People who work from a rented flat or a shared bedroom need a proper place to write and use a laptop. They have little floor to spare and carry their furniture up the stairs themselves. They need a straight writing desk with two drawers, one for paper and one for pens. It will usually stand against a wall in a dry, heated room. It should look calm: black, with some real wood showing at the drawers.

The buyer puts it together at home with a screwdriver and a hex key, with a helper only to turn it over. It must stand unaided, but families also need a way to guard it against a child leaning on an open drawer.

The maker is a small furniture shop that also does light steelwork. It buys board in sheets of 2,440 x 1,220 mm and has no machine for edging board.

| Need | Target or limit |
|---|---|
| Yearly volume | 3,000 |
| Cost to make, packed | at most €95 |
| Work surface | at least 1,000 x 450 mm, 730 to 770 mm high |
| Floor space, drawers shut | at most 1,350 x 600 mm |
| Knee height, middle 800 mm (seat at 430, thighs 150) | at least 580 mm |
| Foot room at the floor, from the front edge | at least 350 mm deep |
| Load on top | 50 kg spread, sag at most 4 mm |
| Each drawer | 5 kg; a 60 mm stack of A4 |
| Drawer opening | A4 lying crosswise (210 mm) clear of the top; a definite stop |
| Stability | all feet down, both drawers open and loaded |
| Foot resting on any low part | 300 N |
| Sideways push at the top | 100 N |
| Mass | at most 30 kg |
| Thickness of any packed unit | at most 150 mm |

The designer's answer:

**Fitting a case between knees and elbows**

The surface may be at most 770 mm high and the knees need 580, so drawers and structure share 190 mm. I set the surface at 750 and the underside of the case at 592. That leaves 158: two 18 mm boards and a 122 mm opening.

The sheet settles the plan. Panels of 1,200 x 500 come four to a sheet, because 2 x 1,200 goes into 2,440 and 2 x 500 into 1,220. The strip left over, about 200 wide, yields some of the 122 mm uprights. At 1,300 long only two panels fit. At 550 deep the strip is 120 at best, too narrow for an upright. With the cost limit in mind, I take 1,200 x 500.

For the board, melamine-faced chipboard is the cheap choice, but its raw edges need banding and the shop can't do that. MDF can be routed, primed on its edges and lacquered black all over, so the case is 18 mm MDF, all but its bottom. That is 18 mm poplar plywood, which is lighter and creeps less.

**Keeping a thin top straight**

The legs stand 1,080 apart. An 18 mm top alone has I = 500 x 18³/12 = 243,000 mm⁴. With E at 3,000 MPa, 500 N spread over that span bends it about 11 mm. A thicker top costs mass and drawer height. A steel rail under the front edge also takes height from the drawers.

Instead I make the back a beam: 18 mm MDF standing 122 high, with I = 2.7 million mm⁴. The same load bends it 1.0 mm. A thin panel in a groove would only close the hole. A divider in the middle ties top to bottom and hangs on the back, so it helps the front edge too. Dowels along every upright let top and bottom work with the back.

The uprights lock to the top with standard 15 mm cams, which a screwdriver turns and which leave the work surface unbroken. They are screwed to the bottom from below, where nobody looks. The back's cams face outward, because the back goes in after the other uprights and is easiest to reach from behind.

**Drawers wider than they are long**

Each drawer box is 547 wide and 350 long. On plain wooden runners, a drawer pulled out 250 mm has about 120 mm left in the case. Pushed at one corner, 270 off centre, it jams once friction passes 120/(2 x 270) = 0.22, and lacquered wood can exceed that. One full-width drawer would be worse. So I buy ball slides, 350 long with a stroke of 250, rated 20 kg a pair, with their own stop and release catch. They need 12.5 to 13 mm a side. I leave 12.9 before lacquer.

At full stroke the space between the drawer front and the edge of the top is 230 mm, enough for A4 crosswise. Inside, the box is 523 wide, 332 long and 73 deep.

Box sides are 12 mm MDF, cam-locked to the front. The back is 12 mm plywood, because screws enter its ends, where thin MDF splits. The bottom is 4 mm MDF held 5.5 mm deep in grooves. A strip of it spanning 332 bends about 3 mm under 5 kg.

For the wood, separate oak slats would mean twelve more pieces to finish and align. I use one MDF panel per drawer, bought veneered and edged in oak, with five vee grooves routed through to the dark core. The six slats that remain are 16 wide and take the 12 mm foot of a turned aluminium knob. Gaps are 2 mm at the sides and between the fronts, and 3 mm above and below.

**A base that packs flat and doesn't sway**

A fully welded base is stiff, but it is a box over a metre wide. Four loose legs pack well, but each then relies on its own plate in both directions. I choose two welded end frames joined by one crossbar. Each frame has two 25 x 1.5 round legs, a 20 mm square stretcher and a 4 mm plate across the leg tops. Its thickest point, from plate edge to the tip of the spigot that takes the crossbar, is 118 mm.

The stretchers stop sway from front to back. For the sideways push, I take no help from the crossbar: 25 N per leg on 588 mm is 14.7 Nm at the leg top. That gives 24 MPa in the tube and, with a bolt 63 mm from the far edge of the plate, a pull of about 230 N. Wood screws in the bottom may work loose if that is repeated, so M6 bolts run into T-nuts driven from inside the case. Their slots lie along the desk's width and take up error in the crossbar's length.

The crossbar is 20 x 1.5 square tube, 1,060 long. A 300 N foot at its middle gives 79.5 Nm, or about 130 MPa against 235 for S235 steel. Its front face is 400 mm behind the front edge of the top, clear of the feet. It slides over square spigots and is screwed from below, with the threads in solid bar.

**Making and assembling 3,000 a year**

Most board parts are routed, bored to standard fitting patterns and lacquered, the case bottom after its plywood edges are filled; the drawer bottoms are sawn, and the fronts varnished. Leg plates are laser-cut, since 6,000 a year doesn't call for a press tool. Tubes are sawn; the crossbar is drilled in a jig, and the stretchers are coped on the mill. Each frame is welded in a jig and powder-coated with its threads masked, and then gets its plastic glides. Slides, cams, dowels, screws, T-nuts and glides are bought.

The factory fits the T-nuts and screws the slide members to their panels. The buyer lays the top face down, stands divider and sides on it and locks their cams while everything is open. Then the back goes in, then the bottom. The crossbar joins the frames, the base bolts on, and a steel angle for the wall is screwed under the rear edge. The helper comes in to turn the desk over, and the drawers go in last. Spring washers keep some tension in the base bolts as the board settles.

**Against the brief**

- **Surface and floor space:** met. The surface is 1,200 x 500 at 750 high, against 1,000 x 450 at 730 to 770; with knobs the desk takes 1,200 x 520 of the 1,350 x 600 allowed.
- **Knees and feet:** met, at 592 high over the middle 800 and 400 deep. Less 5 mm for sag, the height still passes 580; the depth needed is 350.
- **Sag:** likely missed under a lasting load, and to be tested. With an MDF bottom I estimate about 2 mm at the front edge, and slightly over 4 with full drawers if the dowels carry no shear. A lasting 20 kg may creep to about 4.5, which is past the limit. The plywood bottom creeps less, but the top and back are still MDF, and plywood resists twisting less. So before the test the sag must be worked out again, with each board's own stiffness and creep. If it still passes 4 mm, the front edge needs stiffening, which the model that follows doesn't have.
- **Drawers:** size and opening met, with 73 mm of depth for the 60 mm stack and 230 mm clear for 210. The slides' own stop ends the stroke. The 5 kg load is well inside the slides' rating, at about 7.5 kg with the drawer against 20; the box joints are to be tested.
- **Stability:** met. The fixed part, about 23 kg, holds with at least 23 x 9.8 x 0.195 = 44 Nm. Two loaded drawers, 15 kg together and about 0.13 m beyond the front legs, pull with 19 Nm, or about 36 if both loads lie right behind the fronts.
- **Foot load:** met in the crossbar, at 130 MPa against 235, and in the shorter, thicker-walled stretchers, at about 40; the spigot welds and the screws that hold the crossbar up to the spigots are to be tested.
- **Sideways push:** low stress in the legs; stiffness at the bolts is to be tested.
- **Mass:** not shown, though the sum falls just under 30 kg. About 22 kg of board, 5 kg of steel and nearly 2 kg of fittings make roughly 29 kg. The 18 mm back is 1.9 kg of that, and I keep it for stiffness. The plywood bottom, at about 450 kg/m³, weighs 4.9 kg; in MDF it would weigh 8.1 and bring the desk to about 32. The sum is so near the limit that it must be redone with the suppliers' board weights, and the first lacquered desk must be weighed.
- **Packed thickness:** met, at 118 mm for an end frame, which leaves 32 for its carton. The boards, laid in layers with their slides on, come to about 80.
- **Cost:** not costed. The sheet layout, lacquered MDF, stock tube, bought fittings and lack of press tools all serve it. The plywood bottom costs more than one in MDF. Before release, parts, work and packing must be priced against the €95, and the shop's hours added up for 3,000 a year, about 12 desks a working day.

Two weak spots remain. With no front rail, I estimate that some 330 N on one spot of the front edge brings the top down onto a drawer front. That stays open: a rail there must be sized along with the sag. And some 80 to 120 N pressed on a front with both drawers out and evenly loaded tips the free-standing desk, so I add a steel angle under the rear edge that the buyer can screw to the wall. I haven't shown that it holds a leaning child: the pull on its two 3.5 mm screws and on the wall must be worked out and tested, and wall screws, which the model lacks, chosen to suit.

design.py (build123d, millimetres) builds the pieces and their assembly, and ends with product, the parts list, where each made piece names the folder of its shop programs. Its other words: bodies: what moves as one, the first standing still; joins: how the copies of a body hold; joints: a tree, each at 0 in the pose drawn; stops: copies that meet at the end of a range; order: each copy with the way it comes from, and how far; show: about six seconds of the product at work; carries: the load of its use; yearly: how many are made in a year; spec: the ratings, loads, sizes and flows of such a product.

FILE: design.py
"""Flat-pack writing desk: a black case with two slatted drawers on a welded tube base."""

from math import sqrt

from build123d import *


# Case
WIDTH, DEPTH, HEIGHT = 1200, 500, 750
BOARD, OPENING, EDGE_R = 18, 122, 1
BACK_Y, BACK_PLAY, LACQUER_ROOM = 238, 0.5, 0.2
INNER_X = WIDTH / 2 - BOARD
SIDE_X = INNER_X + BOARD / 2
ROOF_Z = HEIGHT - BOARD
MID_Z = ROOF_Z - OPENING / 2
DECK_Z = ROOF_Z - OPENING
CASE_Z = DECK_Z - BOARD
BACK_L = 2 * (INNER_X - BACK_PLAY)

# Drawer fronts and knobs
GAP, SETBACK = 2, 2
SLATS, SLAT_PITCH, FLUTE_W = 6, 20, 4
FLUTE_DEPTH = FLUTE_W / 2  # a vee leaves no square edge on the veneer
KNOB_D, KNOB_FOOT_D, KNOB_L = 18, 12, 22
KNOB_RIM, KNOB_FLARE_R, KNOB_EDGE_R = 4, 60, 1
KNOB_THREAD, KNOB_DRILLED = 13, 16
FRONT_W, FRONT_H = INNER_X - 1.5 * GAP, SLATS * SLAT_PITCH - FLUTE_W
FRONT_X, FACE_Y = (GAP + FRONT_W) / 2, SETBACK - DEPTH / 2
KNOB_RISE = 1.5 * SLAT_PITCH

# Runners: the standard side-mounted 35 mm ball slide, with holes on the 32 mm system
RUNNER_L, RUNNER_H, STROKE = 350, 35, 250
RUNNER_SPACE = 12.9  # before lacquer; the slide takes up 12.5 to 13
RUNNER_WEB, RUNNER_FLANGE, RAIL_H, BALL_D, BUFFER = 1.5, 10, 26, 5, 4
FIRST_HOLES, SECOND_HOLES = (36, 164, 292), (68, 196, 324)

# Drawer boxes and divider
BOX_L, BOX_H, BOX_T, BOX_BACK_AT = 350, 85, 12, 338
FLOOR_T, FLOOR_LEVEL, JOINT_LEVELS = 4, -32, (-18, 24)
GROOVE_DEPTH, GROOVE_PLAY, ENGAGE = 6, 0.5, 5.5  # the bottoms in their grooves
BOX_W = INNER_X - BOARD / 2 - 2 * RUNNER_SPACE
BOX_INSIDE = BOX_W - 2 * BOX_T
BOX_X, BOX_Y = (INNER_X + BOARD / 2) / 2, FACE_Y + BOARD
FLOOR_W, FLOOR_L = BOX_INSIDE + 2 * ENGAGE, BOX_BACK_AT - BOX_T / 2 + 2 * ENGAGE
RUNNER_Y = BOX_Y + GAP
DIVIDER_L = BACK_Y - BOARD / 2 - LACQUER_ROOM - RUNNER_Y  # it stands behind the fronts

# Knock-down fittings: the drilling patterns of standard 15 and 12 mm cam locks
CAM_D, CAM_DEPTH, CAM_BORE = 15, 13.5, 8
SMALL_CAM_D, SMALL_CAM_DEPTH, SMALL_CAM_BORE = 12, 9.5, 7
CAM_EDGE, PILOT_D, FACE_HOLE = 34, 5, 12
BOLT_D, BOLT_NECK, BOLT_HEAD, BOLT_THREAD = 6.8, 3.6, 6.4, 11
COVER_D, COVER_T = 16, 0.4
DOWEL_D, DOWEL_L, DOWEL_IN, DOWEL_HOLE = 8, 30, 11, 21
DOWEL_OVER_FLUTES = 8.1
CAM_YS, DOWEL_YS, SCREW_YS = (-192, 192), (-160, 0, 160), (-128, 128)  # along sides and divider
CAM_XS, DOWEL_XS, SCREW_XS = (-480, -160, 160, 480), (-512, -192, 192, 512), (-448, -128, 128, 448)  # along the back
BACK_SCREW_LEVELS = (-16, 16)
CAM_SPOTS, DOWEL_SPOTS, SCREW_SPOTS = ([(x, y) for x in (0, -SIDE_X, SIDE_X) for y in ys] + [(x, BACK_Y) for x in xs]
                                       for ys, xs in ((CAM_YS, CAM_XS), (DOWEL_YS, DOWEL_XS), (SCREW_YS, SCREW_XS)))

# Screws
M4, M4_CORE, M4_CLEAR = 4, 3.3, 4.5
M6, M6_CORE, M6_CLEAR = 6, 5, 7
PILOT = {3: 2, 3.5: 2.5, 4: 2.8}  # drills for wood screws
CASE_SCREW_D, CASE_SCREW_L = 4, 45
BOX_SCREW_D, BOX_SCREW_L = 3.5, 35
RUNNER_SCREW_D, RUNNER_SCREW_L, RAIL_SCREW_L = 3, 16, 10
KNOB_SCREW_L, PLATE_BOLT_L, BAR_BOLT_L = 30, 25, 12
T_NUT_D, T_NUT_L, T_NUT_FLANGE_D, T_NUT_FLANGE_T = 7.5, 12, 19, 1.3
WASHER_D, WASHER_BORE, WASHER_T, WAVE_T = 12, 6.4, 1.6, 0.5
KNOB_WASHER_D, KNOB_WASHER_BORE, KNOB_WASHER_T, KNOB_WAVE_D = 12, 4.3, 1, 9

# Anti-tip bracket: the desk stands without it; screwed to the wall, it guards against a weight on open drawers
BRACKET, BRACKET_W, BRACKET_T, BRACKET_HOLES = 40, 16, 2, (14, 32)
BRACKET_X, BRACKET_SCREW_D, BRACKET_SCREW_L = 480, 3.5, 16

# Base
LEG_D, LEG_X, LEG_Y = 25, 540, 195
TUBE, TUBE_R, TUBE_Z, CROSSBAR_Y = 20, 2, 228, 160
GLIDE_H = 2
WALL, STRETCHER_WALL, TUBE_INNER_R, VENT_D = 1.5, 2, 0.5, 3  # welded precision tube to EN 10305
PAD_L, PAD_W, STRAP_W, PLATE_T, PLATE_R = 76, 50, 20, 4, 5
PLATE_HOLES, SLOT_L, SLOT_W = (-25, 25), 11.5, 7.5
SPIGOT, SPIGOT_L, SPIGOT_HOLES = 15, 70, (20, 50)
SPIGOT_CORNERS_D, SPIGOT_TIP_D = 19, 9
GLIDE_STEM, GLIDE_RIBS = 14, (4, 8, 12)
LEG_L = CASE_Z - PLATE_T - GLIDE_H
LEGS = [(x, y) for x in (-LEG_X, LEG_X) for y in (-LEG_Y, LEG_Y)]
PLATE_BOLTS = [(x + across, y) for x, y in LEGS for across in PLATE_HOLES]
CROSSBAR_X = LEG_X - TUBE / 2
STRETCHER_L = 2 * LEG_Y - sqrt(LEG_D**2 - TUBE**2)

BOTH = (-1, 1)
ABOVE = (Align.CENTER, Align.CENTER, Align.MIN)
BELOW = (Align.CENTER, Align.CENTER, Align.MAX)
ALONG_X, ALONG_Y, OVER = (0, 90, 0), (90, 0, 0), (180, 0, 0)
LEFT, RIGHT, FRONT, REAR, DOWN, UP = (-1, 0, 0), (1, 0, 0), (0, -1, 0), (0, 1, 0), (0, 0, -1), (0, 0, 1)

# Grooves: x, y, length, width. The fronts reach over the divider, so their boxes sit off centre.
BOX_SIDE_GROOVE = (0, FLOOR_LEVEL, BOX_L, FLOOR_T + GROOVE_PLAY)
BOX_BACK_GROOVE = (0, FLOOR_LEVEL, BOX_INSIDE, FLOOR_T + GROOVE_PLAY)
FRONT_GROOVE = (0, FLOOR_LEVEL, FLOOR_W, FLOOR_T + GROOVE_PLAY)
FLUTE_LEVELS = [(k - SLATS / 2) * SLAT_PITCH for k in range(1, SLATS)]


def bore(points, d, depth, way=(0, 0, 0)):
    with Locations(*[Pos(*point) * Rot(*way) for point in points]):
        Hole(d / 2, depth)


def countersink(points, screw_d, way=(0, 0, 0)):
    with Locations(*[Pos(*point) * Rot(*way) for point in points]):
        CounterSinkHole((screw_d + 0.5) / 2, screw_d, counter_sink_angle=90)


def groove(x, y, length, width):
    with BuildSketch() as slot, Locations((x, y)):
        SlotCenterToCenter(length, width)
    extrude(slot.sketch, -GROOVE_DEPTH, mode=Mode.SUBTRACT)


def edge_joints(cams, dowels, screws, cam_face=0):
    """An upright panel is dowelled along both edges, cam-locked to the top and screwed to the bottom."""
    bore([(x, OPENING / 2 - CAM_EDGE, cam_face) for x in cams], CAM_D, CAM_DEPTH)
    bore([(x, OPENING / 2, -BOARD / 2) for x in cams], CAM_BORE, CAM_EDGE, ALONG_Y)
    bore([(x, s * OPENING / 2, -BOARD / 2) for x in dowels for s in BOTH], DOWEL_D, DOWEL_HOLE, ALONG_Y)
    bore([(x, -OPENING / 2, -BOARD / 2) for x in screws], PILOT[CASE_SCREW_D], CASE_SCREW_L - BOARD + 1, ALONG_Y)


# Routed panels lie flat, with the inner face at z = 0.
def make_top():
    with BuildPart() as top:
        Box(WIDTH, DEPTH, BOARD, align=BELOW)
        fillet(top.edges(), EDGE_R)
        bore(CAM_SPOTS, PILOT_D, FACE_HOLE)
        bore(DOWEL_SPOTS, DOWEL_D, FACE_HOLE)
    return top.part


def make_bottom():
    with BuildPart() as bottom:
        Box(WIDTH, DEPTH, BOARD, align=BELOW)
        fillet(bottom.edges(), EDGE_R)
        bore(DOWEL_SPOTS, DOWEL_D, FACE_HOLE)
        bore(PLATE_BOLTS, T_NUT_D, BOARD)
        countersink([(x, y, -BOARD) for x, y in SCREW_SPOTS], CASE_SCREW_D, OVER)
        bore([(BRACKET_X, DEPTH / 2 - y, -BOARD) for y in BRACKET_HOLES], PILOT[BRACKET_SCREW_D], BRACKET_SCREW_L - BRACKET_T + 1)
    return bottom.part


def make_side():
    """Symmetric from front to back, so it serves at either end."""
    pilots = sorted({s * (RUNNER_Y + x) for x in FIRST_HOLES for s in BOTH})
    with BuildPart() as side:
        Box(DEPTH, OPENING, BOARD, align=BELOW)
        fillet(side.edges(), EDGE_R)
        bore([(x, 0) for x in pilots], PILOT[RUNNER_SCREW_D], RUNNER_SCREW_L - 1)
        edge_joints(CAM_YS, DOWEL_YS, SCREW_YS)
    return side.part


def make_divider():
    """The screws of its two runners are staggered, so their tips don't meet."""
    with BuildPart() as divider:
        with Locations((RUNNER_Y + DIVIDER_L / 2, 0)):
            Box(DIVIDER_L, OPENING, BOARD, align=BELOW)
        bore([(RUNNER_Y + x, 0) for x in FIRST_HOLES + SECOND_HOLES], PILOT[RUNNER_SCREW_D], BOARD)
        edge_joints(CAM_YS, DOWEL_YS, SCREW_YS)
        rear = [(RUNNER_Y + DIVIDER_L, y, -BOARD / 2) for y in BACK_SCREW_LEVELS]
        bore(rear, PILOT[CASE_SCREW_D], CASE_SCREW_L - BOARD + 1, ALONG_X)
    return divider.part


def make_back():
    """The beam of the case: it carries the divider, and makes top and bottom bend as one. Its cams face outward."""
    with BuildPart() as back:
        Box(BACK_L, OPENING, BOARD, align=BELOW)
        edge_joints(CAM_XS, DOWEL_XS, SCREW_XS, cam_face=-BOARD)
        countersink([(0, y, -BOARD) for y in BACK_SCREW_LEVELS], CASE_SCREW_D, OVER)
    return back.part


def make_left_front():
    """One panel, veneered and edged with oak: the flutes between the slats cut through to the dark core."""
    middle = FRONT_X - BOX_X
    with BuildPart() as front:
        with Locations((middle, 0)):
            Box(FRONT_W, FRONT_H, BOARD, align=BELOW)
        fillet(front.edges(), EDGE_R)
        with BuildSketch(Plane.YZ.offset(middle)), Locations(*[(y, -BOARD) for y in FLUTE_LEVELS]):
            Polygon((-FLUTE_W / 2, 0), (FLUTE_W / 2, 0), (0, FLUTE_DEPTH), align=None)
        extrude(amount=FRONT_W / 2, both=True, mode=Mode.SUBTRACT)
        groove(*FRONT_GROOVE)
        bore([(s * (BOX_W - BOX_T) / 2, y) for s in BOTH for y in JOINT_LEVELS], PILOT_D, FACE_HOLE)
        bore([(middle, KNOB_RISE)], M4_CLEAR, BOARD)
    return front.part


def make_right_front():
    return mirror(make_left_front(), Plane.YZ)


def make_left_drawer_side():
    nose = -BOX_L / 2
    with BuildPart() as side:
        Box(BOX_L, BOX_H, BOX_T, align=BELOW)
        fillet(side.edges(), EDGE_R)
        groove(*BOX_SIDE_GROOVE)
        bore([(nose + CAM_EDGE, y) for y in JOINT_LEVELS], SMALL_CAM_D, SMALL_CAM_DEPTH)
        bore([(nose, y, -BOX_T / 2) for y in JOINT_LEVELS], SMALL_CAM_BORE, CAM_EDGE, ALONG_X)
        bore([(nose + GAP + x, 0, -BOX_T) for x in FIRST_HOLES], PILOT[RUNNER_SCREW_D], RAIL_SCREW_L - 1)
        countersink([(nose + BOX_BACK_AT, y, -BOX_T) for y in JOINT_LEVELS], BOX_SCREW_D, OVER)
    return side.part


def make_right_drawer_side():
    return mirror(make_left_drawer_side(), Plane.YZ)


def make_drawer_back():
    with BuildPart() as back:
        Box(BOX_INSIDE, BOX_H, BOX_T, align=BELOW)
        fillet(back.edges(), EDGE_R)
        groove(*BOX_BACK_GROOVE)
        ends = [(s * BOX_INSIDE / 2, y, -BOX_T / 2) for s in BOTH for y in JOINT_LEVELS]
        bore(ends, PILOT[BOX_SCREW_D], BOX_SCREW_L - BOX_T + 1, ALONG_X)
    return back.part


def make_drawer_bottom():
    with BuildPart() as bottom:
        Box(FLOOR_W, FLOOR_L, FLOOR_T)
    return bottom.part


def make_knob():
    foot, rim = (KNOB_FOOT_D / 2, 0), (KNOB_D / 2, KNOB_L - KNOB_RIM)
    with BuildPart() as knob:
        with BuildSketch(Plane.XZ):
            with BuildLine():
                Polyline(rim, (KNOB_D / 2, KNOB_L), (0, KNOB_L), (0, 0), foot)
                RadiusArc(foot, rim, KNOB_FLARE_R)
            make_face()
        revolve(axis=Axis.Z)
        fillet(knob.edges().sort_by(Axis.Z)[-1], KNOB_EDGE_R)
        Hole(M4_CORE / 2, KNOB_DRILLED)
        Hole(M4 / 2, KNOB_THREAD)
    return knob.part


def make_leg():
    with BuildPart() as leg:
        Cylinder(LEG_D / 2, LEG_L, align=ABOVE)
        Hole(LEG_D / 2 - WALL)
    return leg.part


def square_tube(length, wall):
    with BuildSketch(Plane.YZ) as section:
        RectangleRounded(TUBE, TUBE, TUBE_R)
        RectangleRounded(TUBE - 2 * wall, TUBE - 2 * wall, TUBE_INNER_R, mode=Mode.SUBTRACT)
    extrude(section.sketch, length / 2, both=True)


def make_stretcher():
    """Coped to the legs, and vented underneath for welding. Its thicker wall carries the spigot."""
    with BuildPart() as stretcher:
        square_tube(STRETCHER_L, STRETCHER_WALL)
        bore([(s * LEG_Y, 0) for s in BOTH], LEG_D, TUBE)
        bore([(0, 0, -TUBE / 2)], VENT_D, STRETCHER_WALL)
    return stretcher.part


def make_crossbar():
    """The tube's seam lies on top, where the spigots leave most room."""
    with BuildPart() as crossbar:
        square_tube(2 * CROSSBAR_X, WALL)
        bore([(s * (CROSSBAR_X - x), 0, -TUBE / 2) for s in BOTH for x in SPIGOT_HOLES], M6_CLEAR, WALL)
    return crossbar.part


def make_spigot():
    """Square bar with its corners turned off to clear the tube's. One cone leads the crossbar on, the other takes the weld."""
    with BuildPart() as spigot:
        with Locations((SPIGOT_L / 2, 0, SPIGOT / 2)):
            Cylinder(SPIGOT_CORNERS_D / 2, SPIGOT_L, rotation=ALONG_X)
            chamfer(spigot.edges().filter_by(GeomType.CIRCLE), (SPIGOT_CORNERS_D - SPIGOT_TIP_D) / 2)
            Box(SPIGOT_L, SPIGOT, SPIGOT, mode=Mode.INTERSECT)
        bore([(x, 0) for x in SPIGOT_HOLES], M6, SPIGOT)
    return spigot.part


def make_leg_plate():
    """A strap that ties the two legs of a frame, with a pad on each. A bolt on each side of a leg holds it against sway."""
    with BuildPart() as plate:
        with BuildSketch() as outline:
            Rectangle(STRAP_W, 2 * LEG_Y)
            with Locations((0, -LEG_Y), (0, LEG_Y)):
                Rectangle(PAD_L, PAD_W)
            fillet(outline.vertices(), PLATE_R)
            with Locations(*[(x, s * LEG_Y) for x in PLATE_HOLES for s in BOTH]):
                SlotOverall(SLOT_L, SLOT_W, mode=Mode.SUBTRACT)
        extrude(amount=PLATE_T)
    return plate.part


# Bought parts
BALL_ROWS = [(s * (RUNNER_H / 2 - 1 - BALL_D / 2), RUNNER_SPACE / 2) for s in BOTH]


def make_runner():
    """The case member, with its rear buffer. The out-stop and its release catch are inside the unit."""
    with BuildPart() as runner:
        with Locations((RUNNER_L / 2, 0)):
            Box(RUNNER_L, RUNNER_H, RUNNER_FLANGE, align=ABOVE)
        with BuildSketch(Plane.YZ):
            with Locations((0, RUNNER_WEB + RUNNER_FLANGE / 2)):
                Rectangle(RUNNER_H - 2 * RUNNER_WEB, RUNNER_FLANGE)
            with Locations(*BALL_ROWS):
                Circle(BALL_D / 2, mode=Mode.SUBTRACT)
        extrude(amount=RUNNER_L - BUFFER, mode=Mode.SUBTRACT)
        countersink([(x, 0, RUNNER_WEB) for x in FIRST_HOLES + SECOND_HOLES], RUNNER_SCREW_D)
    return runner.part


def make_runner_rail():
    """The drawer member."""
    with BuildPart() as rail:
        with BuildSketch(Plane.YZ):
            with Locations((0, RUNNER_SPACE - RUNNER_FLANGE / 2)):
                Rectangle(RAIL_H, RUNNER_FLANGE)
                with Locations((0, -RUNNER_WEB)):
                    Rectangle(RAIL_H - 4 * RUNNER_WEB, RUNNER_FLANGE, mode=Mode.SUBTRACT)
            with Locations(*BALL_ROWS):
                Circle(BALL_D / 2 + 0.05, mode=Mode.SUBTRACT)
        extrude(amount=RUNNER_L - BUFFER)
        countersink([(x, 0, RUNNER_SPACE - RUNNER_WEB) for x in FIRST_HOLES], RUNNER_SCREW_D, OVER)
    return rail.part


def cross_recess(z, across):
    with Locations((0, 0, z)), PolarLocations(0, 2, angular_range=180):
        Box(across, across / 4, across / 1.5, mode=Mode.SUBTRACT)


def make_cam(d, depth, board):
    """Locked, with the bolt on its +x side; half a turn back brings its mouth there."""
    slot = BOLT_NECK + 0.2
    with BuildPart() as cam:
        Cylinder(d / 2 - 0.05, depth, align=BELOW)
        with Locations((0, 0, -board / 2)):
            Sphere(BOLT_HEAD / 2, mode=Mode.SUBTRACT)
            Cylinder(BOLT_HEAD / 2 + 0.1, depth, align=BELOW, mode=Mode.SUBTRACT)
            with Locations((-d / 2, 0)):
                Box(d, slot, depth, align=BELOW, mode=Mode.SUBTRACT)
            with Locations((0, (slot - d) / 2)):
                Box(d, d, slot, mode=Mode.SUBTRACT)
        cross_recess(0, d / 2.5)
    return cam.part


def make_cam_bolt():
    with BuildPart() as bolt:
        Cylinder(M6 / 2, BOLT_THREAD, align=BELOW)
        Cylinder(BOLT_D / 2, CAM_EDGE - CAM_D / 2 - 0.5, align=ABOVE)
        Cylinder(BOLT_NECK / 2, CAM_EDGE, align=ABOVE)
        with Locations((0, 0, CAM_EDGE)):
            Sphere(BOLT_HEAD / 2)
    return bolt.part


def make_cam_cover():
    with BuildPart() as cover:
        Cylinder(COVER_D / 2, COVER_T, align=ABOVE)
    return cover.part


def make_dowel():
    with BuildPart() as dowel:
        with Locations((0, 0, -DOWEL_IN)):
            Cylinder(DOWEL_OVER_FLUTES / 2, DOWEL_L, align=ABOVE)  # without its flutes
        chamfer(dowel.edges().filter_by(GeomType.CIRCLE), 1)
    return dowel.part


def make_wood_screw(d, length):
    with BuildPart() as screw:
        with BuildSketch(Plane.XZ):
            Polygon((0, 0), (0, -length), (d / 2, 1.2 * d - length), (d / 2, -d / 2), (d, 0), align=None)
        revolve(axis=Axis.Z)
        cross_recess(0, d)
    return screw.part


def make_button_screw(length, head_d=10.5, head_h=3.3, key=4):
    with BuildPart() as screw:
        Cylinder(head_d / 2, head_h, align=ABOVE)
        fillet(screw.edges().sort_by(Axis.Z)[-1], head_h - 0.5)
        Cylinder(M6 / 2, length, align=BELOW)
        with BuildSketch(Plane.XY.offset(head_h)):
            RegularPolygon(key / 2, 6, major_radius=False)
        extrude(amount=-key / 2, mode=Mode.SUBTRACT)
    return screw.part


def make_knob_screw(head_d=8, head_h=3.1):
    with BuildPart() as screw:
        Cylinder(head_d / 2, head_h, align=ABOVE)
        fillet(screw.edges().sort_by(Axis.Z)[-1], head_h / 2)
        Cylinder(M4 / 2, KNOB_SCREW_L, align=BELOW)
        cross_recess(head_h, M4)
    return screw.part


def make_washer(d, hole, thickness):
    with BuildPart() as washer:
        Cylinder(d / 2, thickness, align=ABOVE)
        Hole(hole / 2)
    return washer.part


def make_tee_nut():
    with BuildPart() as nut:
        Cylinder(T_NUT_FLANGE_D / 2, T_NUT_FLANGE_T, align=ABOVE)  # without its four prongs
        Cylinder(T_NUT_D / 2, T_NUT_L, align=BELOW)
        Hole(M6 / 2)
    return nut.part


def make_wall_bracket():
    with BuildPart() as bracket:
        with BuildSketch(Plane.YZ) as section:
            Rectangle(BRACKET, BRACKET_T, align=Align.MAX)
            Rectangle(BRACKET_T, BRACKET, align=Align.MAX)
            fillet(section.vertices().sort_by_distance((0, 0))[1], BRACKET_T)
            fillet(section.vertices().sort_by_distance((0, 0))[0], 2 * BRACKET_T)
        extrude(amount=BRACKET_W / 2, both=True)
        countersink([(0, -y, -BRACKET_T) for y in BRACKET_HOLES], BRACKET_SCREW_D, OVER)
        countersink([(0, -BRACKET_T, -z) for z in BRACKET_HOLES], BRACKET_SCREW_D, ALONG_Y)
    return bracket.part


def make_glide(rib=1.5, wall=2):
    rib_r = LEG_D / 2 - WALL  # as squeezed in the leg; the ribs are bought 23 across
    with BuildPart() as glide:
        Cylinder(LEG_D / 2, GLIDE_H, align=BELOW)
        fillet(glide.edges().sort_by(Axis.Z)[0], GLIDE_H / 2)
        Cylinder(rib_r - rib, GLIDE_STEM, align=ABOVE)
        with Locations(*[(0, 0, z) for z in GLIDE_RIBS]):
            Cylinder(rib_r, rib)
        Cylinder(rib_r - rib - wall, GLIDE_STEM, align=ABOVE, mode=Mode.SUBTRACT)
    return glide.part


def place(at, z_dir, x_dir=None):
    return Plane(origin=at, x_dir=x_dir, z_dir=z_dir).location


# Case fittings, in the order divider, left side, right side, back
CAM_WAYS = 4 * [RIGHT] + 2 * [LEFT] + 4 * [REAR]
CASE_BOLTS = [place((x, y, ROOF_Z), DOWN) for x, y in CAM_SPOTS]

CASE_CAMS = [place((x, y, ROOF_Z - CAM_EDGE), way, UP) * Pos(Z=BOARD / 2) for (x, y), way in zip(CAM_SPOTS, CAM_WAYS)]
DOWELS = [place((x, y, MID_Z + v * OPENING / 2), (0, 0, -v)) for v in BOTH for x, y in DOWEL_SPOTS]
BOTTOM_SCREWS = [place((x, y, CASE_Z), DOWN) for x, y in SCREW_SPOTS]
BACK_SCREWS = [place((0, BACK_Y + BOARD / 2, MID_Z + z), REAR) for z in BACK_SCREW_LEVELS]

# Drawer sides from left to right: x of the outer face, and the way the inner face looks
BOX_SIDES = [(x - s * BOX_W / 2, s) for x in (-BOX_X, BOX_X) for s in (1, -1)]
DRAWERS = [Pos(s * BOX_X, BOX_Y, MID_Z) for s in BOTH]
FRONT_BOLTS = [place((x + s * BOX_T / 2, BOX_Y, MID_Z + z), REAR) for x, s in BOX_SIDES for z in JOINT_LEVELS]
DRAWER_CAMS = [place((x + s * BOX_T, BOX_Y + CAM_EDGE, MID_Z + z), (s, 0, 0), FRONT) for x, s in BOX_SIDES for z in JOINT_LEVELS]
BOX_SCREWS = [place((x, BOX_Y + BOX_BACK_AT, MID_Z + z), (-s, 0, 0)) for x, s in BOX_SIDES for z in JOINT_LEVELS]
KNOB_SEATS = [place((s * FRONT_X, BOX_Y, MID_Z + KNOB_RISE), REAR) for s in BOTH]
RUNNERS = [place((x - s * RUNNER_SPACE, RUNNER_Y, MID_Z), (s, 0, 0), REAR) for x, s in BOX_SIDES]
HOLES_USED = (FIRST_HOLES, SECOND_HOLES, FIRST_HOLES, FIRST_HOLES)
RUNNER_SCREWS = [at * Pos(x, 0, RUNNER_WEB) for at, holes in zip(RUNNERS, HOLES_USED) for x in holes]
RAIL_SCREWS = [at * Location((x, 0, RUNNER_SPACE - RUNNER_WEB), OVER) for at in RUNNERS for x in FIRST_HOLES]

# Base
FEET = [Pos(x, y, GLIDE_H) for x, y in LEGS]
FIXINGS = [place((x, y, CASE_Z - PLATE_T), DOWN) for x, y in PLATE_BOLTS]
BAR_BOLTS = [place((s * (CROSSBAR_X - x), CROSSBAR_Y, TUBE_Z - TUBE / 2), DOWN) for s in BOTH for x in SPIGOT_HOLES]

if __name__ == "__main__":
    side, left_drawer_side, right_drawer_side = make_side(), make_left_drawer_side(), make_right_drawer_side()
    drawer_back, drawer_bottom, knob = make_drawer_back(), make_drawer_bottom(), make_knob()
    leg, stretcher, plate, spigot, glide = make_leg(), make_stretcher(), make_leg_plate(), make_spigot(), make_glide()
    runner, rail, dowel, tee_nut = make_runner(), make_runner_rail(), make_dowel(), make_tee_nut()
    case_cam, drawer_cam = make_cam(CAM_D, CAM_DEPTH, BOARD), make_cam(SMALL_CAM_D, SMALL_CAM_DEPTH, BOX_T)
    cam_bolt, cam_cover, knob_screw = make_cam_bolt(), make_cam_cover(), make_knob_screw()
    case_screw, box_screw = make_wood_screw(CASE_SCREW_D, CASE_SCREW_L), make_wood_screw(BOX_SCREW_D, BOX_SCREW_L)
    runner_screw, rail_screw = make_wood_screw(RUNNER_SCREW_D, RUNNER_SCREW_L), make_wood_screw(RUNNER_SCREW_D, RAIL_SCREW_L)
    bracket_screw = make_wood_screw(BRACKET_SCREW_D, BRACKET_SCREW_L)
    plate_bolt, bar_bolt = make_button_screw(PLATE_BOLT_L), make_button_screw(BAR_BOLT_L)
    washer, wave_washer = make_washer(WASHER_D, WASHER_BORE, WASHER_T), make_washer(WASHER_D, WASHER_BORE, WAVE_T)
    knob_washer = make_washer(KNOB_WASHER_D, KNOB_WASHER_BORE, KNOB_WASHER_T)
    knob_wave_washer = make_washer(KNOB_WAVE_D, KNOB_WASHER_BORE, WAVE_T)
    assembly = Compound(children=[
        place((0, 0, ROOF_Z), DOWN, LEFT) * make_top(),  # Top-1
        Location((0, 0, DECK_Z)) * make_bottom(),  # Bottom-1
        *[place((s * INNER_X, 0, MID_Z), (-s, 0, 0), (0, -s, 0)) * side for s in BOTH],  # Side
        place((BOARD / 2, 0, MID_Z), RIGHT, REAR) * make_divider(),  # Divider-1
        Location((0, BACK_Y - BOARD / 2, MID_Z), ALONG_Y) * make_back(),  # Back-1
        place((-BOX_X, BOX_Y, MID_Z), REAR, LEFT) * make_left_front(),  # Left front-1
        place((BOX_X, BOX_Y, MID_Z), REAR, LEFT) * make_right_front(),  # Right front-1
        *[at * place((-BOX_INSIDE / 2, BOX_L / 2, 0), RIGHT, REAR) * left_drawer_side for at in DRAWERS],  # Left drawer side
        *[at * place((BOX_INSIDE / 2, BOX_L / 2, 0), LEFT, FRONT) * right_drawer_side for at in DRAWERS],  # Right drawer side
        *[at * Location((0, BOX_BACK_AT - BOX_T / 2, 0), ALONG_Y) * drawer_back for at in DRAWERS],  # Drawer back
        *[at * Pos(0, FLOOR_L / 2 - ENGAGE, FLOOR_LEVEL - GROOVE_PLAY / 2) * drawer_bottom for at in DRAWERS],  # Drawer bottom
        *[place((s * FRONT_X, FACE_Y, MID_Z + KNOB_RISE), FRONT) * knob for s in BOTH],  # Knob
        *[at * leg for at in FEET],  # Leg
        *[Location((s * LEG_X, 0, TUBE_Z), (0, 0, 90)) * stretcher for s in BOTH],  # Stretcher
        *[Location((s * LEG_X, 0, CASE_Z - PLATE_T)) * plate for s in BOTH],  # Leg plate
        *[place((s * CROSSBAR_X, CROSSBAR_Y, TUBE_Z - TUBE / 2 + WALL), UP, (-s, 0, 0)) * spigot for s in BOTH],  # Spigot
        Location((0, CROSSBAR_Y, TUBE_Z)) * make_crossbar(),  # Crossbar-1
        *[at * glide for at in FEET],  # Glide
        *[at * runner for at in RUNNERS],  # Runner
        *[at * rail for at in RUNNERS],  # Runner rail
        *[at * runner_screw for at in RUNNER_SCREWS],  # Runner screw
        *[at * rail_screw for at in RAIL_SCREWS],  # Rail screw
        *[at * cam_bolt for at in FRONT_BOLTS + CASE_BOLTS],  # Cam bolt
        *[at * case_cam for at in CASE_CAMS],  # Case cam
        *[at * drawer_cam for at in DRAWER_CAMS],  # Drawer cam
        *[at * cam_cover for at in DRAWER_CAMS],  # Cam cover
        *[at * dowel for at in DOWELS],  # Dowel
        *[at * case_screw for at in BOTTOM_SCREWS[:2] + BACK_SCREWS],  # Divider screw
        *[at * case_screw for at in BOTTOM_SCREWS[2:]],  # Case screw
        Location((BRACKET_X, DEPTH / 2, CASE_Z)) * make_wall_bracket(),  # Wall bracket-1
        *[place((BRACKET_X, DEPTH / 2 - y, CASE_Z - BRACKET_T), DOWN) * bracket_screw for y in BRACKET_HOLES],  # Bracket screw
        *[at * box_screw for at in BOX_SCREWS],  # Drawer screw
        *[at * knob_washer for at in KNOB_SEATS],  # Knob washer
        *[at * Pos(Z=KNOB_WASHER_T) * knob_wave_washer for at in KNOB_SEATS],  # Knob spring washer
        *[at * Pos(Z=KNOB_WASHER_T + WAVE_T) * knob_screw for at in KNOB_SEATS],  # Knob screw
        *[Location((x, y, DECK_Z)) * tee_nut for x, y in PLATE_BOLTS],  # Tee nut
        *[at * washer for at in FIXINGS],  # Washer
        *[at * Pos(Z=WASHER_T) * wave_washer for at in FIXINGS],  # Spring washer
        *[at * Pos(Z=WASHER_T + WAVE_T) * plate_bolt for at in FIXINGS],  # Plate bolt
        *[at * wave_washer for at in BAR_BOLTS],  # Spring washer
        *[at * Pos(Z=WAVE_T) * bar_bolt for at in BAR_BOLTS],  # Crossbar bolt
    ])


def lot(name, size, k=0):
    """The names of the k-th lot of so many copies."""
    return [f"{name}-{k * size + n + 1}" for n in range(size)]


def put(copies, way, travel=40):
    return {"put": [copies] if isinstance(copies, str) else copies, "from": way, "travel": travel}


def group(name, first, *steps):
    return {"group": name, "steps": [{"put": [first]}, *steps]}


def lock(name, cams, numbers):
    """Each cam drops over its bolt's head and takes half a turn."""
    for n in numbers:
        at, axis = cams[n].position, cams[n].z_axis.direction
        yield {**put(f"{name}-{n + 1}", axis), "turn": {"at": at, "axis": axis, "angle": 180}}


def fit_runner(k, way):
    """The slide comes apart: its members are screwed on singly, and meet again when the drawer goes in."""
    return put(f"Runner-{k + 1}", way), put(lot("Runner screw", 3, k), way)


def weld_end_frame(k, inward):
    """All five pieces are tacked in one jig before any seam is run. The frame is coated before the glides go in."""
    front_leg, rear_leg = lot("Leg", 2, k)
    return group(f"end frame {k + 1}", f"Stretcher-{k + 1}", put(f"Spigot-{k + 1}", inward), put(front_leg, FRONT),
                 put(rear_leg, REAR), put(f"Leg plate-{k + 1}", UP), put(lot("Glide", 2, k), DOWN))


def build_drawer(k, front):
    n, sides, covers = k + 1, [], []
    for j, hand, outside, inside in ((2 * k, "Left", LEFT, RIGHT), (2 * k + 1, "Right", RIGHT, LEFT)):
        sides += [put(f"{hand} drawer side-{n}", outside), put(f"Runner rail-{j + 1}", outside),
                  put(lot("Rail screw", 3, j), outside), put(lot("Drawer screw", 2, j), outside)]
        covers += [put(lot("Cam cover", 2, j), inside)]
    return [group(f"front {n}", front, put(lot("Cam bolt", 4, k), REAR), put(f"Knob-{n}", FRONT),
                  *[put(f"Knob {name}-{n}", REAR) for name in ("washer", "spring washer", "screw")]),
            group(f"drawer {n}", f"Drawer back-{n}", *sides, put(f"Drawer bottom-{n}", FRONT, BOX_L), put(f"@front {n}", FRONT),
                  *lock("Drawer cam", DRAWER_CAMS, range(4 * k, 4 * n)), *covers),
            put(f"@drawer {n}", FRONT, DEPTH)]


def drawer_body(k, front):
    counts = {"Left drawer side": 1, "Right drawer side": 1, "Drawer back": 1, "Drawer bottom": 1,
              "Knob": 1, "Knob washer": 1, "Knob spring washer": 1, "Knob screw": 1,
              "Runner rail": 2, "Rail screw": 6, "Drawer screw": 4, "Cam bolt": 4, "Drawer cam": 4, "Cam cover": 4}
    return [front, *[copy for name, size in counts.items() for copy in lot(name, size, k)]]


def made(names, material, finish, **more):
    return {name: {"folder": name.lower().replace(" ", "_"), "material": material, "finish": finish, **more} for name in names}


BLACK = "#202024 paint"
BALL_SLIDE = {"bought": "ball-bearing drawer slide 35 x 350, stroke 250, 20 kg a pair, with hold-in, out-stop and disconnect",
              "material": "steel", "finish": "zinc steel"}
LOWER_DOWELS, UPPER_DOWELS = (lot("Dowel", len(DOWEL_SPOTS), k) for k in (0, 1))
DOWELLED = [panel for panel in ("Divider-1", "Side-1", "Side-2") for _ in DOWEL_YS] + len(DOWEL_XS) * ["Back-1"]
DRAWER_SIDES = [f"{hand} drawer side-{n}" for n in (1, 2) for hand in ("Left", "Right")]
SLIDES = ("left drawer", "right drawer")

product = {
    "name": "Two-drawer writing desk",
    "yearly": 3000,
    "pieces": {
        **made(["Top", "Side", "Divider", "Back"], "MDF", BLACK),
        **made(["Bottom"], "plywood", BLACK),  # poplar, about 450 kg/m3: lighter than MDF, and it creeps less
        **made(["Left front", "Right front"], "MDF", "oak", inside=BLACK),
        **made(["Left drawer side", "Right drawer side", "Drawer bottom"], "MDF", BLACK),
        **made(["Drawer back"], "plywood", BLACK),  # it takes screws in its ends without splitting
        **made(["Leg", "Stretcher", "Leg plate", "Spigot", "Crossbar"], "mild steel S235", BLACK),  # powder coat
        **made(["Knob"], "aluminium 6061-T6", BLACK),  # powder coat
        "Runner": {**BALL_SLIDE, "grams": 170},
        "Runner rail": {**BALL_SLIDE, "grams": 110},
        "Case cam": {"bought": "furniture cam lock 15 for 18 mm board", "material": "zinc", "finish": "zinc"},
        "Drawer cam": {"bought": "furniture cam lock 12 for 12 mm board", "material": "zinc", "finish": "zinc"},
        "Cam bolt": {"bought": f"cam lock bolt {CAM_EDGE} for a 5 mm hole", "material": "steel", "finish": "zinc steel",
                     "threads": [{"male": True, "d": M6, "pitch": -2, "from": [0, 0, 0], "to": [0, 0, -BOLT_THREAD]}]},
        "Cam cover": {"bought": "self-adhesive cover cap 16", "material": "PVC", "finish": "black plastic"},
        "Dowel": {"bought": "fluted beech dowel 8 x 30", "material": "beech", "finish": "beech"},
        "Tee nut": {"bought": "pronged T-nut M6 x 12", "material": "steel", "finish": "zinc steel",
                    "threads": [{"male": False, "d": M6, "pitch": 1, "from": [0, 0, T_NUT_FLANGE_T], "to": [0, 0, -T_NUT_L]}]},
        "Glide": {"bought": "ribbed plug glide for round tube 25 x 1.5", "material": "LDPE", "finish": "black plastic"},
        "Wall bracket": {"bought": "anti-tip angle bracket 40 x 40 x 16 x 2", "material": "steel", "finish": "blackened steel"},
        "Runner screw": {"bought": f"WOOD {RUNNER_SCREW_D}x{RUNNER_SCREW_L}"},
        "Rail screw": {"bought": f"WOOD {RUNNER_SCREW_D}x{RAIL_SCREW_L}"},
        "Divider screw": {"bought": f"WOOD {CASE_SCREW_D}x{CASE_SCREW_L}"},
        "Case screw": {"bought": f"WOOD {CASE_SCREW_D}x{CASE_SCREW_L}"},
        "Bracket screw": {"bought": f"WOOD {BRACKET_SCREW_D}x{BRACKET_SCREW_L}"},
        "Drawer screw": {"bought": f"WOOD {BOX_SCREW_D}x{BOX_SCREW_L}"},
        "Knob screw": {"bought": f"ISO7045 M4x{KNOB_SCREW_L}"},
        "Knob washer": {"bought": "large washer ISO 7093 for M4", "material": "steel", "finish": "zinc steel"},
        "Knob spring washer": {"bought": "DIN137 M4"},
        "Plate bolt": {"bought": f"ISO7380 M6x{PLATE_BOLT_L}", "finish": "blackened steel"},
        "Crossbar bolt": {"bought": f"ISO7380 M6x{BAR_BOLT_L}", "finish": "blackened steel"},
        "Washer": {"bought": "ISO7089 M6", "finish": "blackened steel"},
        "Spring washer": {"bought": "DIN137 M6", "finish": "blackened steel"},
    },
    "bodies": {"desk": [], "left drawer": drawer_body(0, "Left front-1"), "right drawer": drawer_body(1, "Right front-1")},
    "joins": [
        *[[leg, f"Stretcher-{k + 1}", "weld"] for k in (0, 1) for leg in lot("Leg", 2, k)],  # MIG fillet all round
        *[[leg, f"Leg plate-{k + 1}", "weld"] for k in (0, 1) for leg in lot("Leg", 2, k)],  # MIG fillet all round
        *[[f"Spigot-{n}", f"Stretcher-{n}", "weld"] for n in (1, 2)],  # MIG all round in the cone, dressed flush underneath
        *[[glide, leg, "press"] for glide, leg in zip(lot("Glide", 4), lot("Leg", 4))],  # its ribs bend over and grip
        *[[nut, "Bottom-1", "press"] for nut in lot("Tee nut", 8)],  # its prongs hold it, not its barrel
        *[[dowel, panel, "press"] for panel, dowels in (("Bottom-1", LOWER_DOWELS), ("Top-1", UPPER_DOWELS)) for dowel in dowels],
        *[[dowel, panel, "press"] for dowel, panel in zip(LOWER_DOWELS + UPPER_DOWELS, 2 * DOWELLED)],
        *[[cover, panel, "glue"] for k, panel in enumerate(DRAWER_SIDES) for cover in lot("Cam cover", 2, k)],
    ],
    # The slides' buffers hold the drawers shut; their catches end the stroke, and free the drawers when pressed
    "joints": [{"name": name, "type": "slide", "on": "desk", "moves": name, "at": at.position, "axis": FRONT, "range": [0, STROKE]}
               for name, at in zip(SLIDES, DRAWERS)],
    "stops": [{"joint": name, "at": 0, "between": [f"Runner rail-{n}", f"Runner-{n}"]} for name, n in zip(SLIDES, (1, 4))],
    "order": [
        weld_end_frame(0, RIGHT),
        weld_end_frame(1, LEFT),
        group("base", "Crossbar-1", put("@end frame 1", LEFT, SPIGOT_L + 10), put("@end frame 2", RIGHT, SPIGOT_L + 10),
              put(lot("Spring washer", 4, 2), DOWN), put(lot("Crossbar bolt", 4), DOWN)),
        group("left side", "Side-1", *fit_runner(0, RIGHT)),
        group("divider", "Divider-1", *fit_runner(1, LEFT), *fit_runner(2, RIGHT)),
        group("right side", "Side-2", *fit_runner(3, LEFT)),
        group("bottom", "Bottom-1", put(lot("Tee nut", 8), UP)),
        # The desk is built upside down on its top, so that every cam is locked before the bottom closes the case.
        {"put": ["Top-1"]},
        put(lot("Cam bolt", 18)[len(FRONT_BOLTS):], DOWN),
        put(UPPER_DOWELS, DOWN),
        *[put(panel, DOWN, 50) for panel in ("@divider", "@left side", "@right side")],
        *lock("Case cam", CASE_CAMS, range(6)),
        put("Back-1", DOWN, OPENING + 10),
        *lock("Case cam", CASE_CAMS, range(6, 10)),
        put(lot("Divider screw", 2, 1), REAR, 50),
        put(LOWER_DOWELS, DOWN),
        put("@bottom", DOWN),
        put(lot("Divider screw", 2) + lot("Case screw", 8), DOWN, 50),
        put("@base", DOWN),
        *[put(lot(name, 8), DOWN) for name in ("Washer", "Spring washer", "Plate bolt")],
        put("Wall bracket-1", DOWN),
        put(lot("Bracket screw", 2), DOWN),
        *build_drawer(0, "Left front-1"),
        *build_drawer(1, "Right front-1"),
    ],
    "show": [{"move": {name: to}, "seconds": 1.5} for to in (STROKE, 0) for name in SLIDES],
    # Rated for 50 kg spread over the top, and 5 kg in each drawer
    "carries": [{"on": ["Top-1"], "newtons": 500}, *[{"on": [copy], "newtons": 50} for copy in lot("Drawer bottom", 2)]],
    "spec": {
        "size": [WIDTH, DEPTH + KNOB_L - SETBACK, HEIGHT],
        "work": [{"drive": name, "by": "hand", "out": name, "travel": STROKE} for name in SLIDES],
        "loads": [{"on": "Top-1", "newtons": 100, "way": RIGHT, "at": [-WIDTH / 2, 0, HEIGHT - BOARD / 2]},
                  {"on": "Crossbar-1", "newtons": 300, "way": DOWN, "at": [0, CROSSBAR_Y, TUBE_Z + TUBE / 2]}],
    },
}
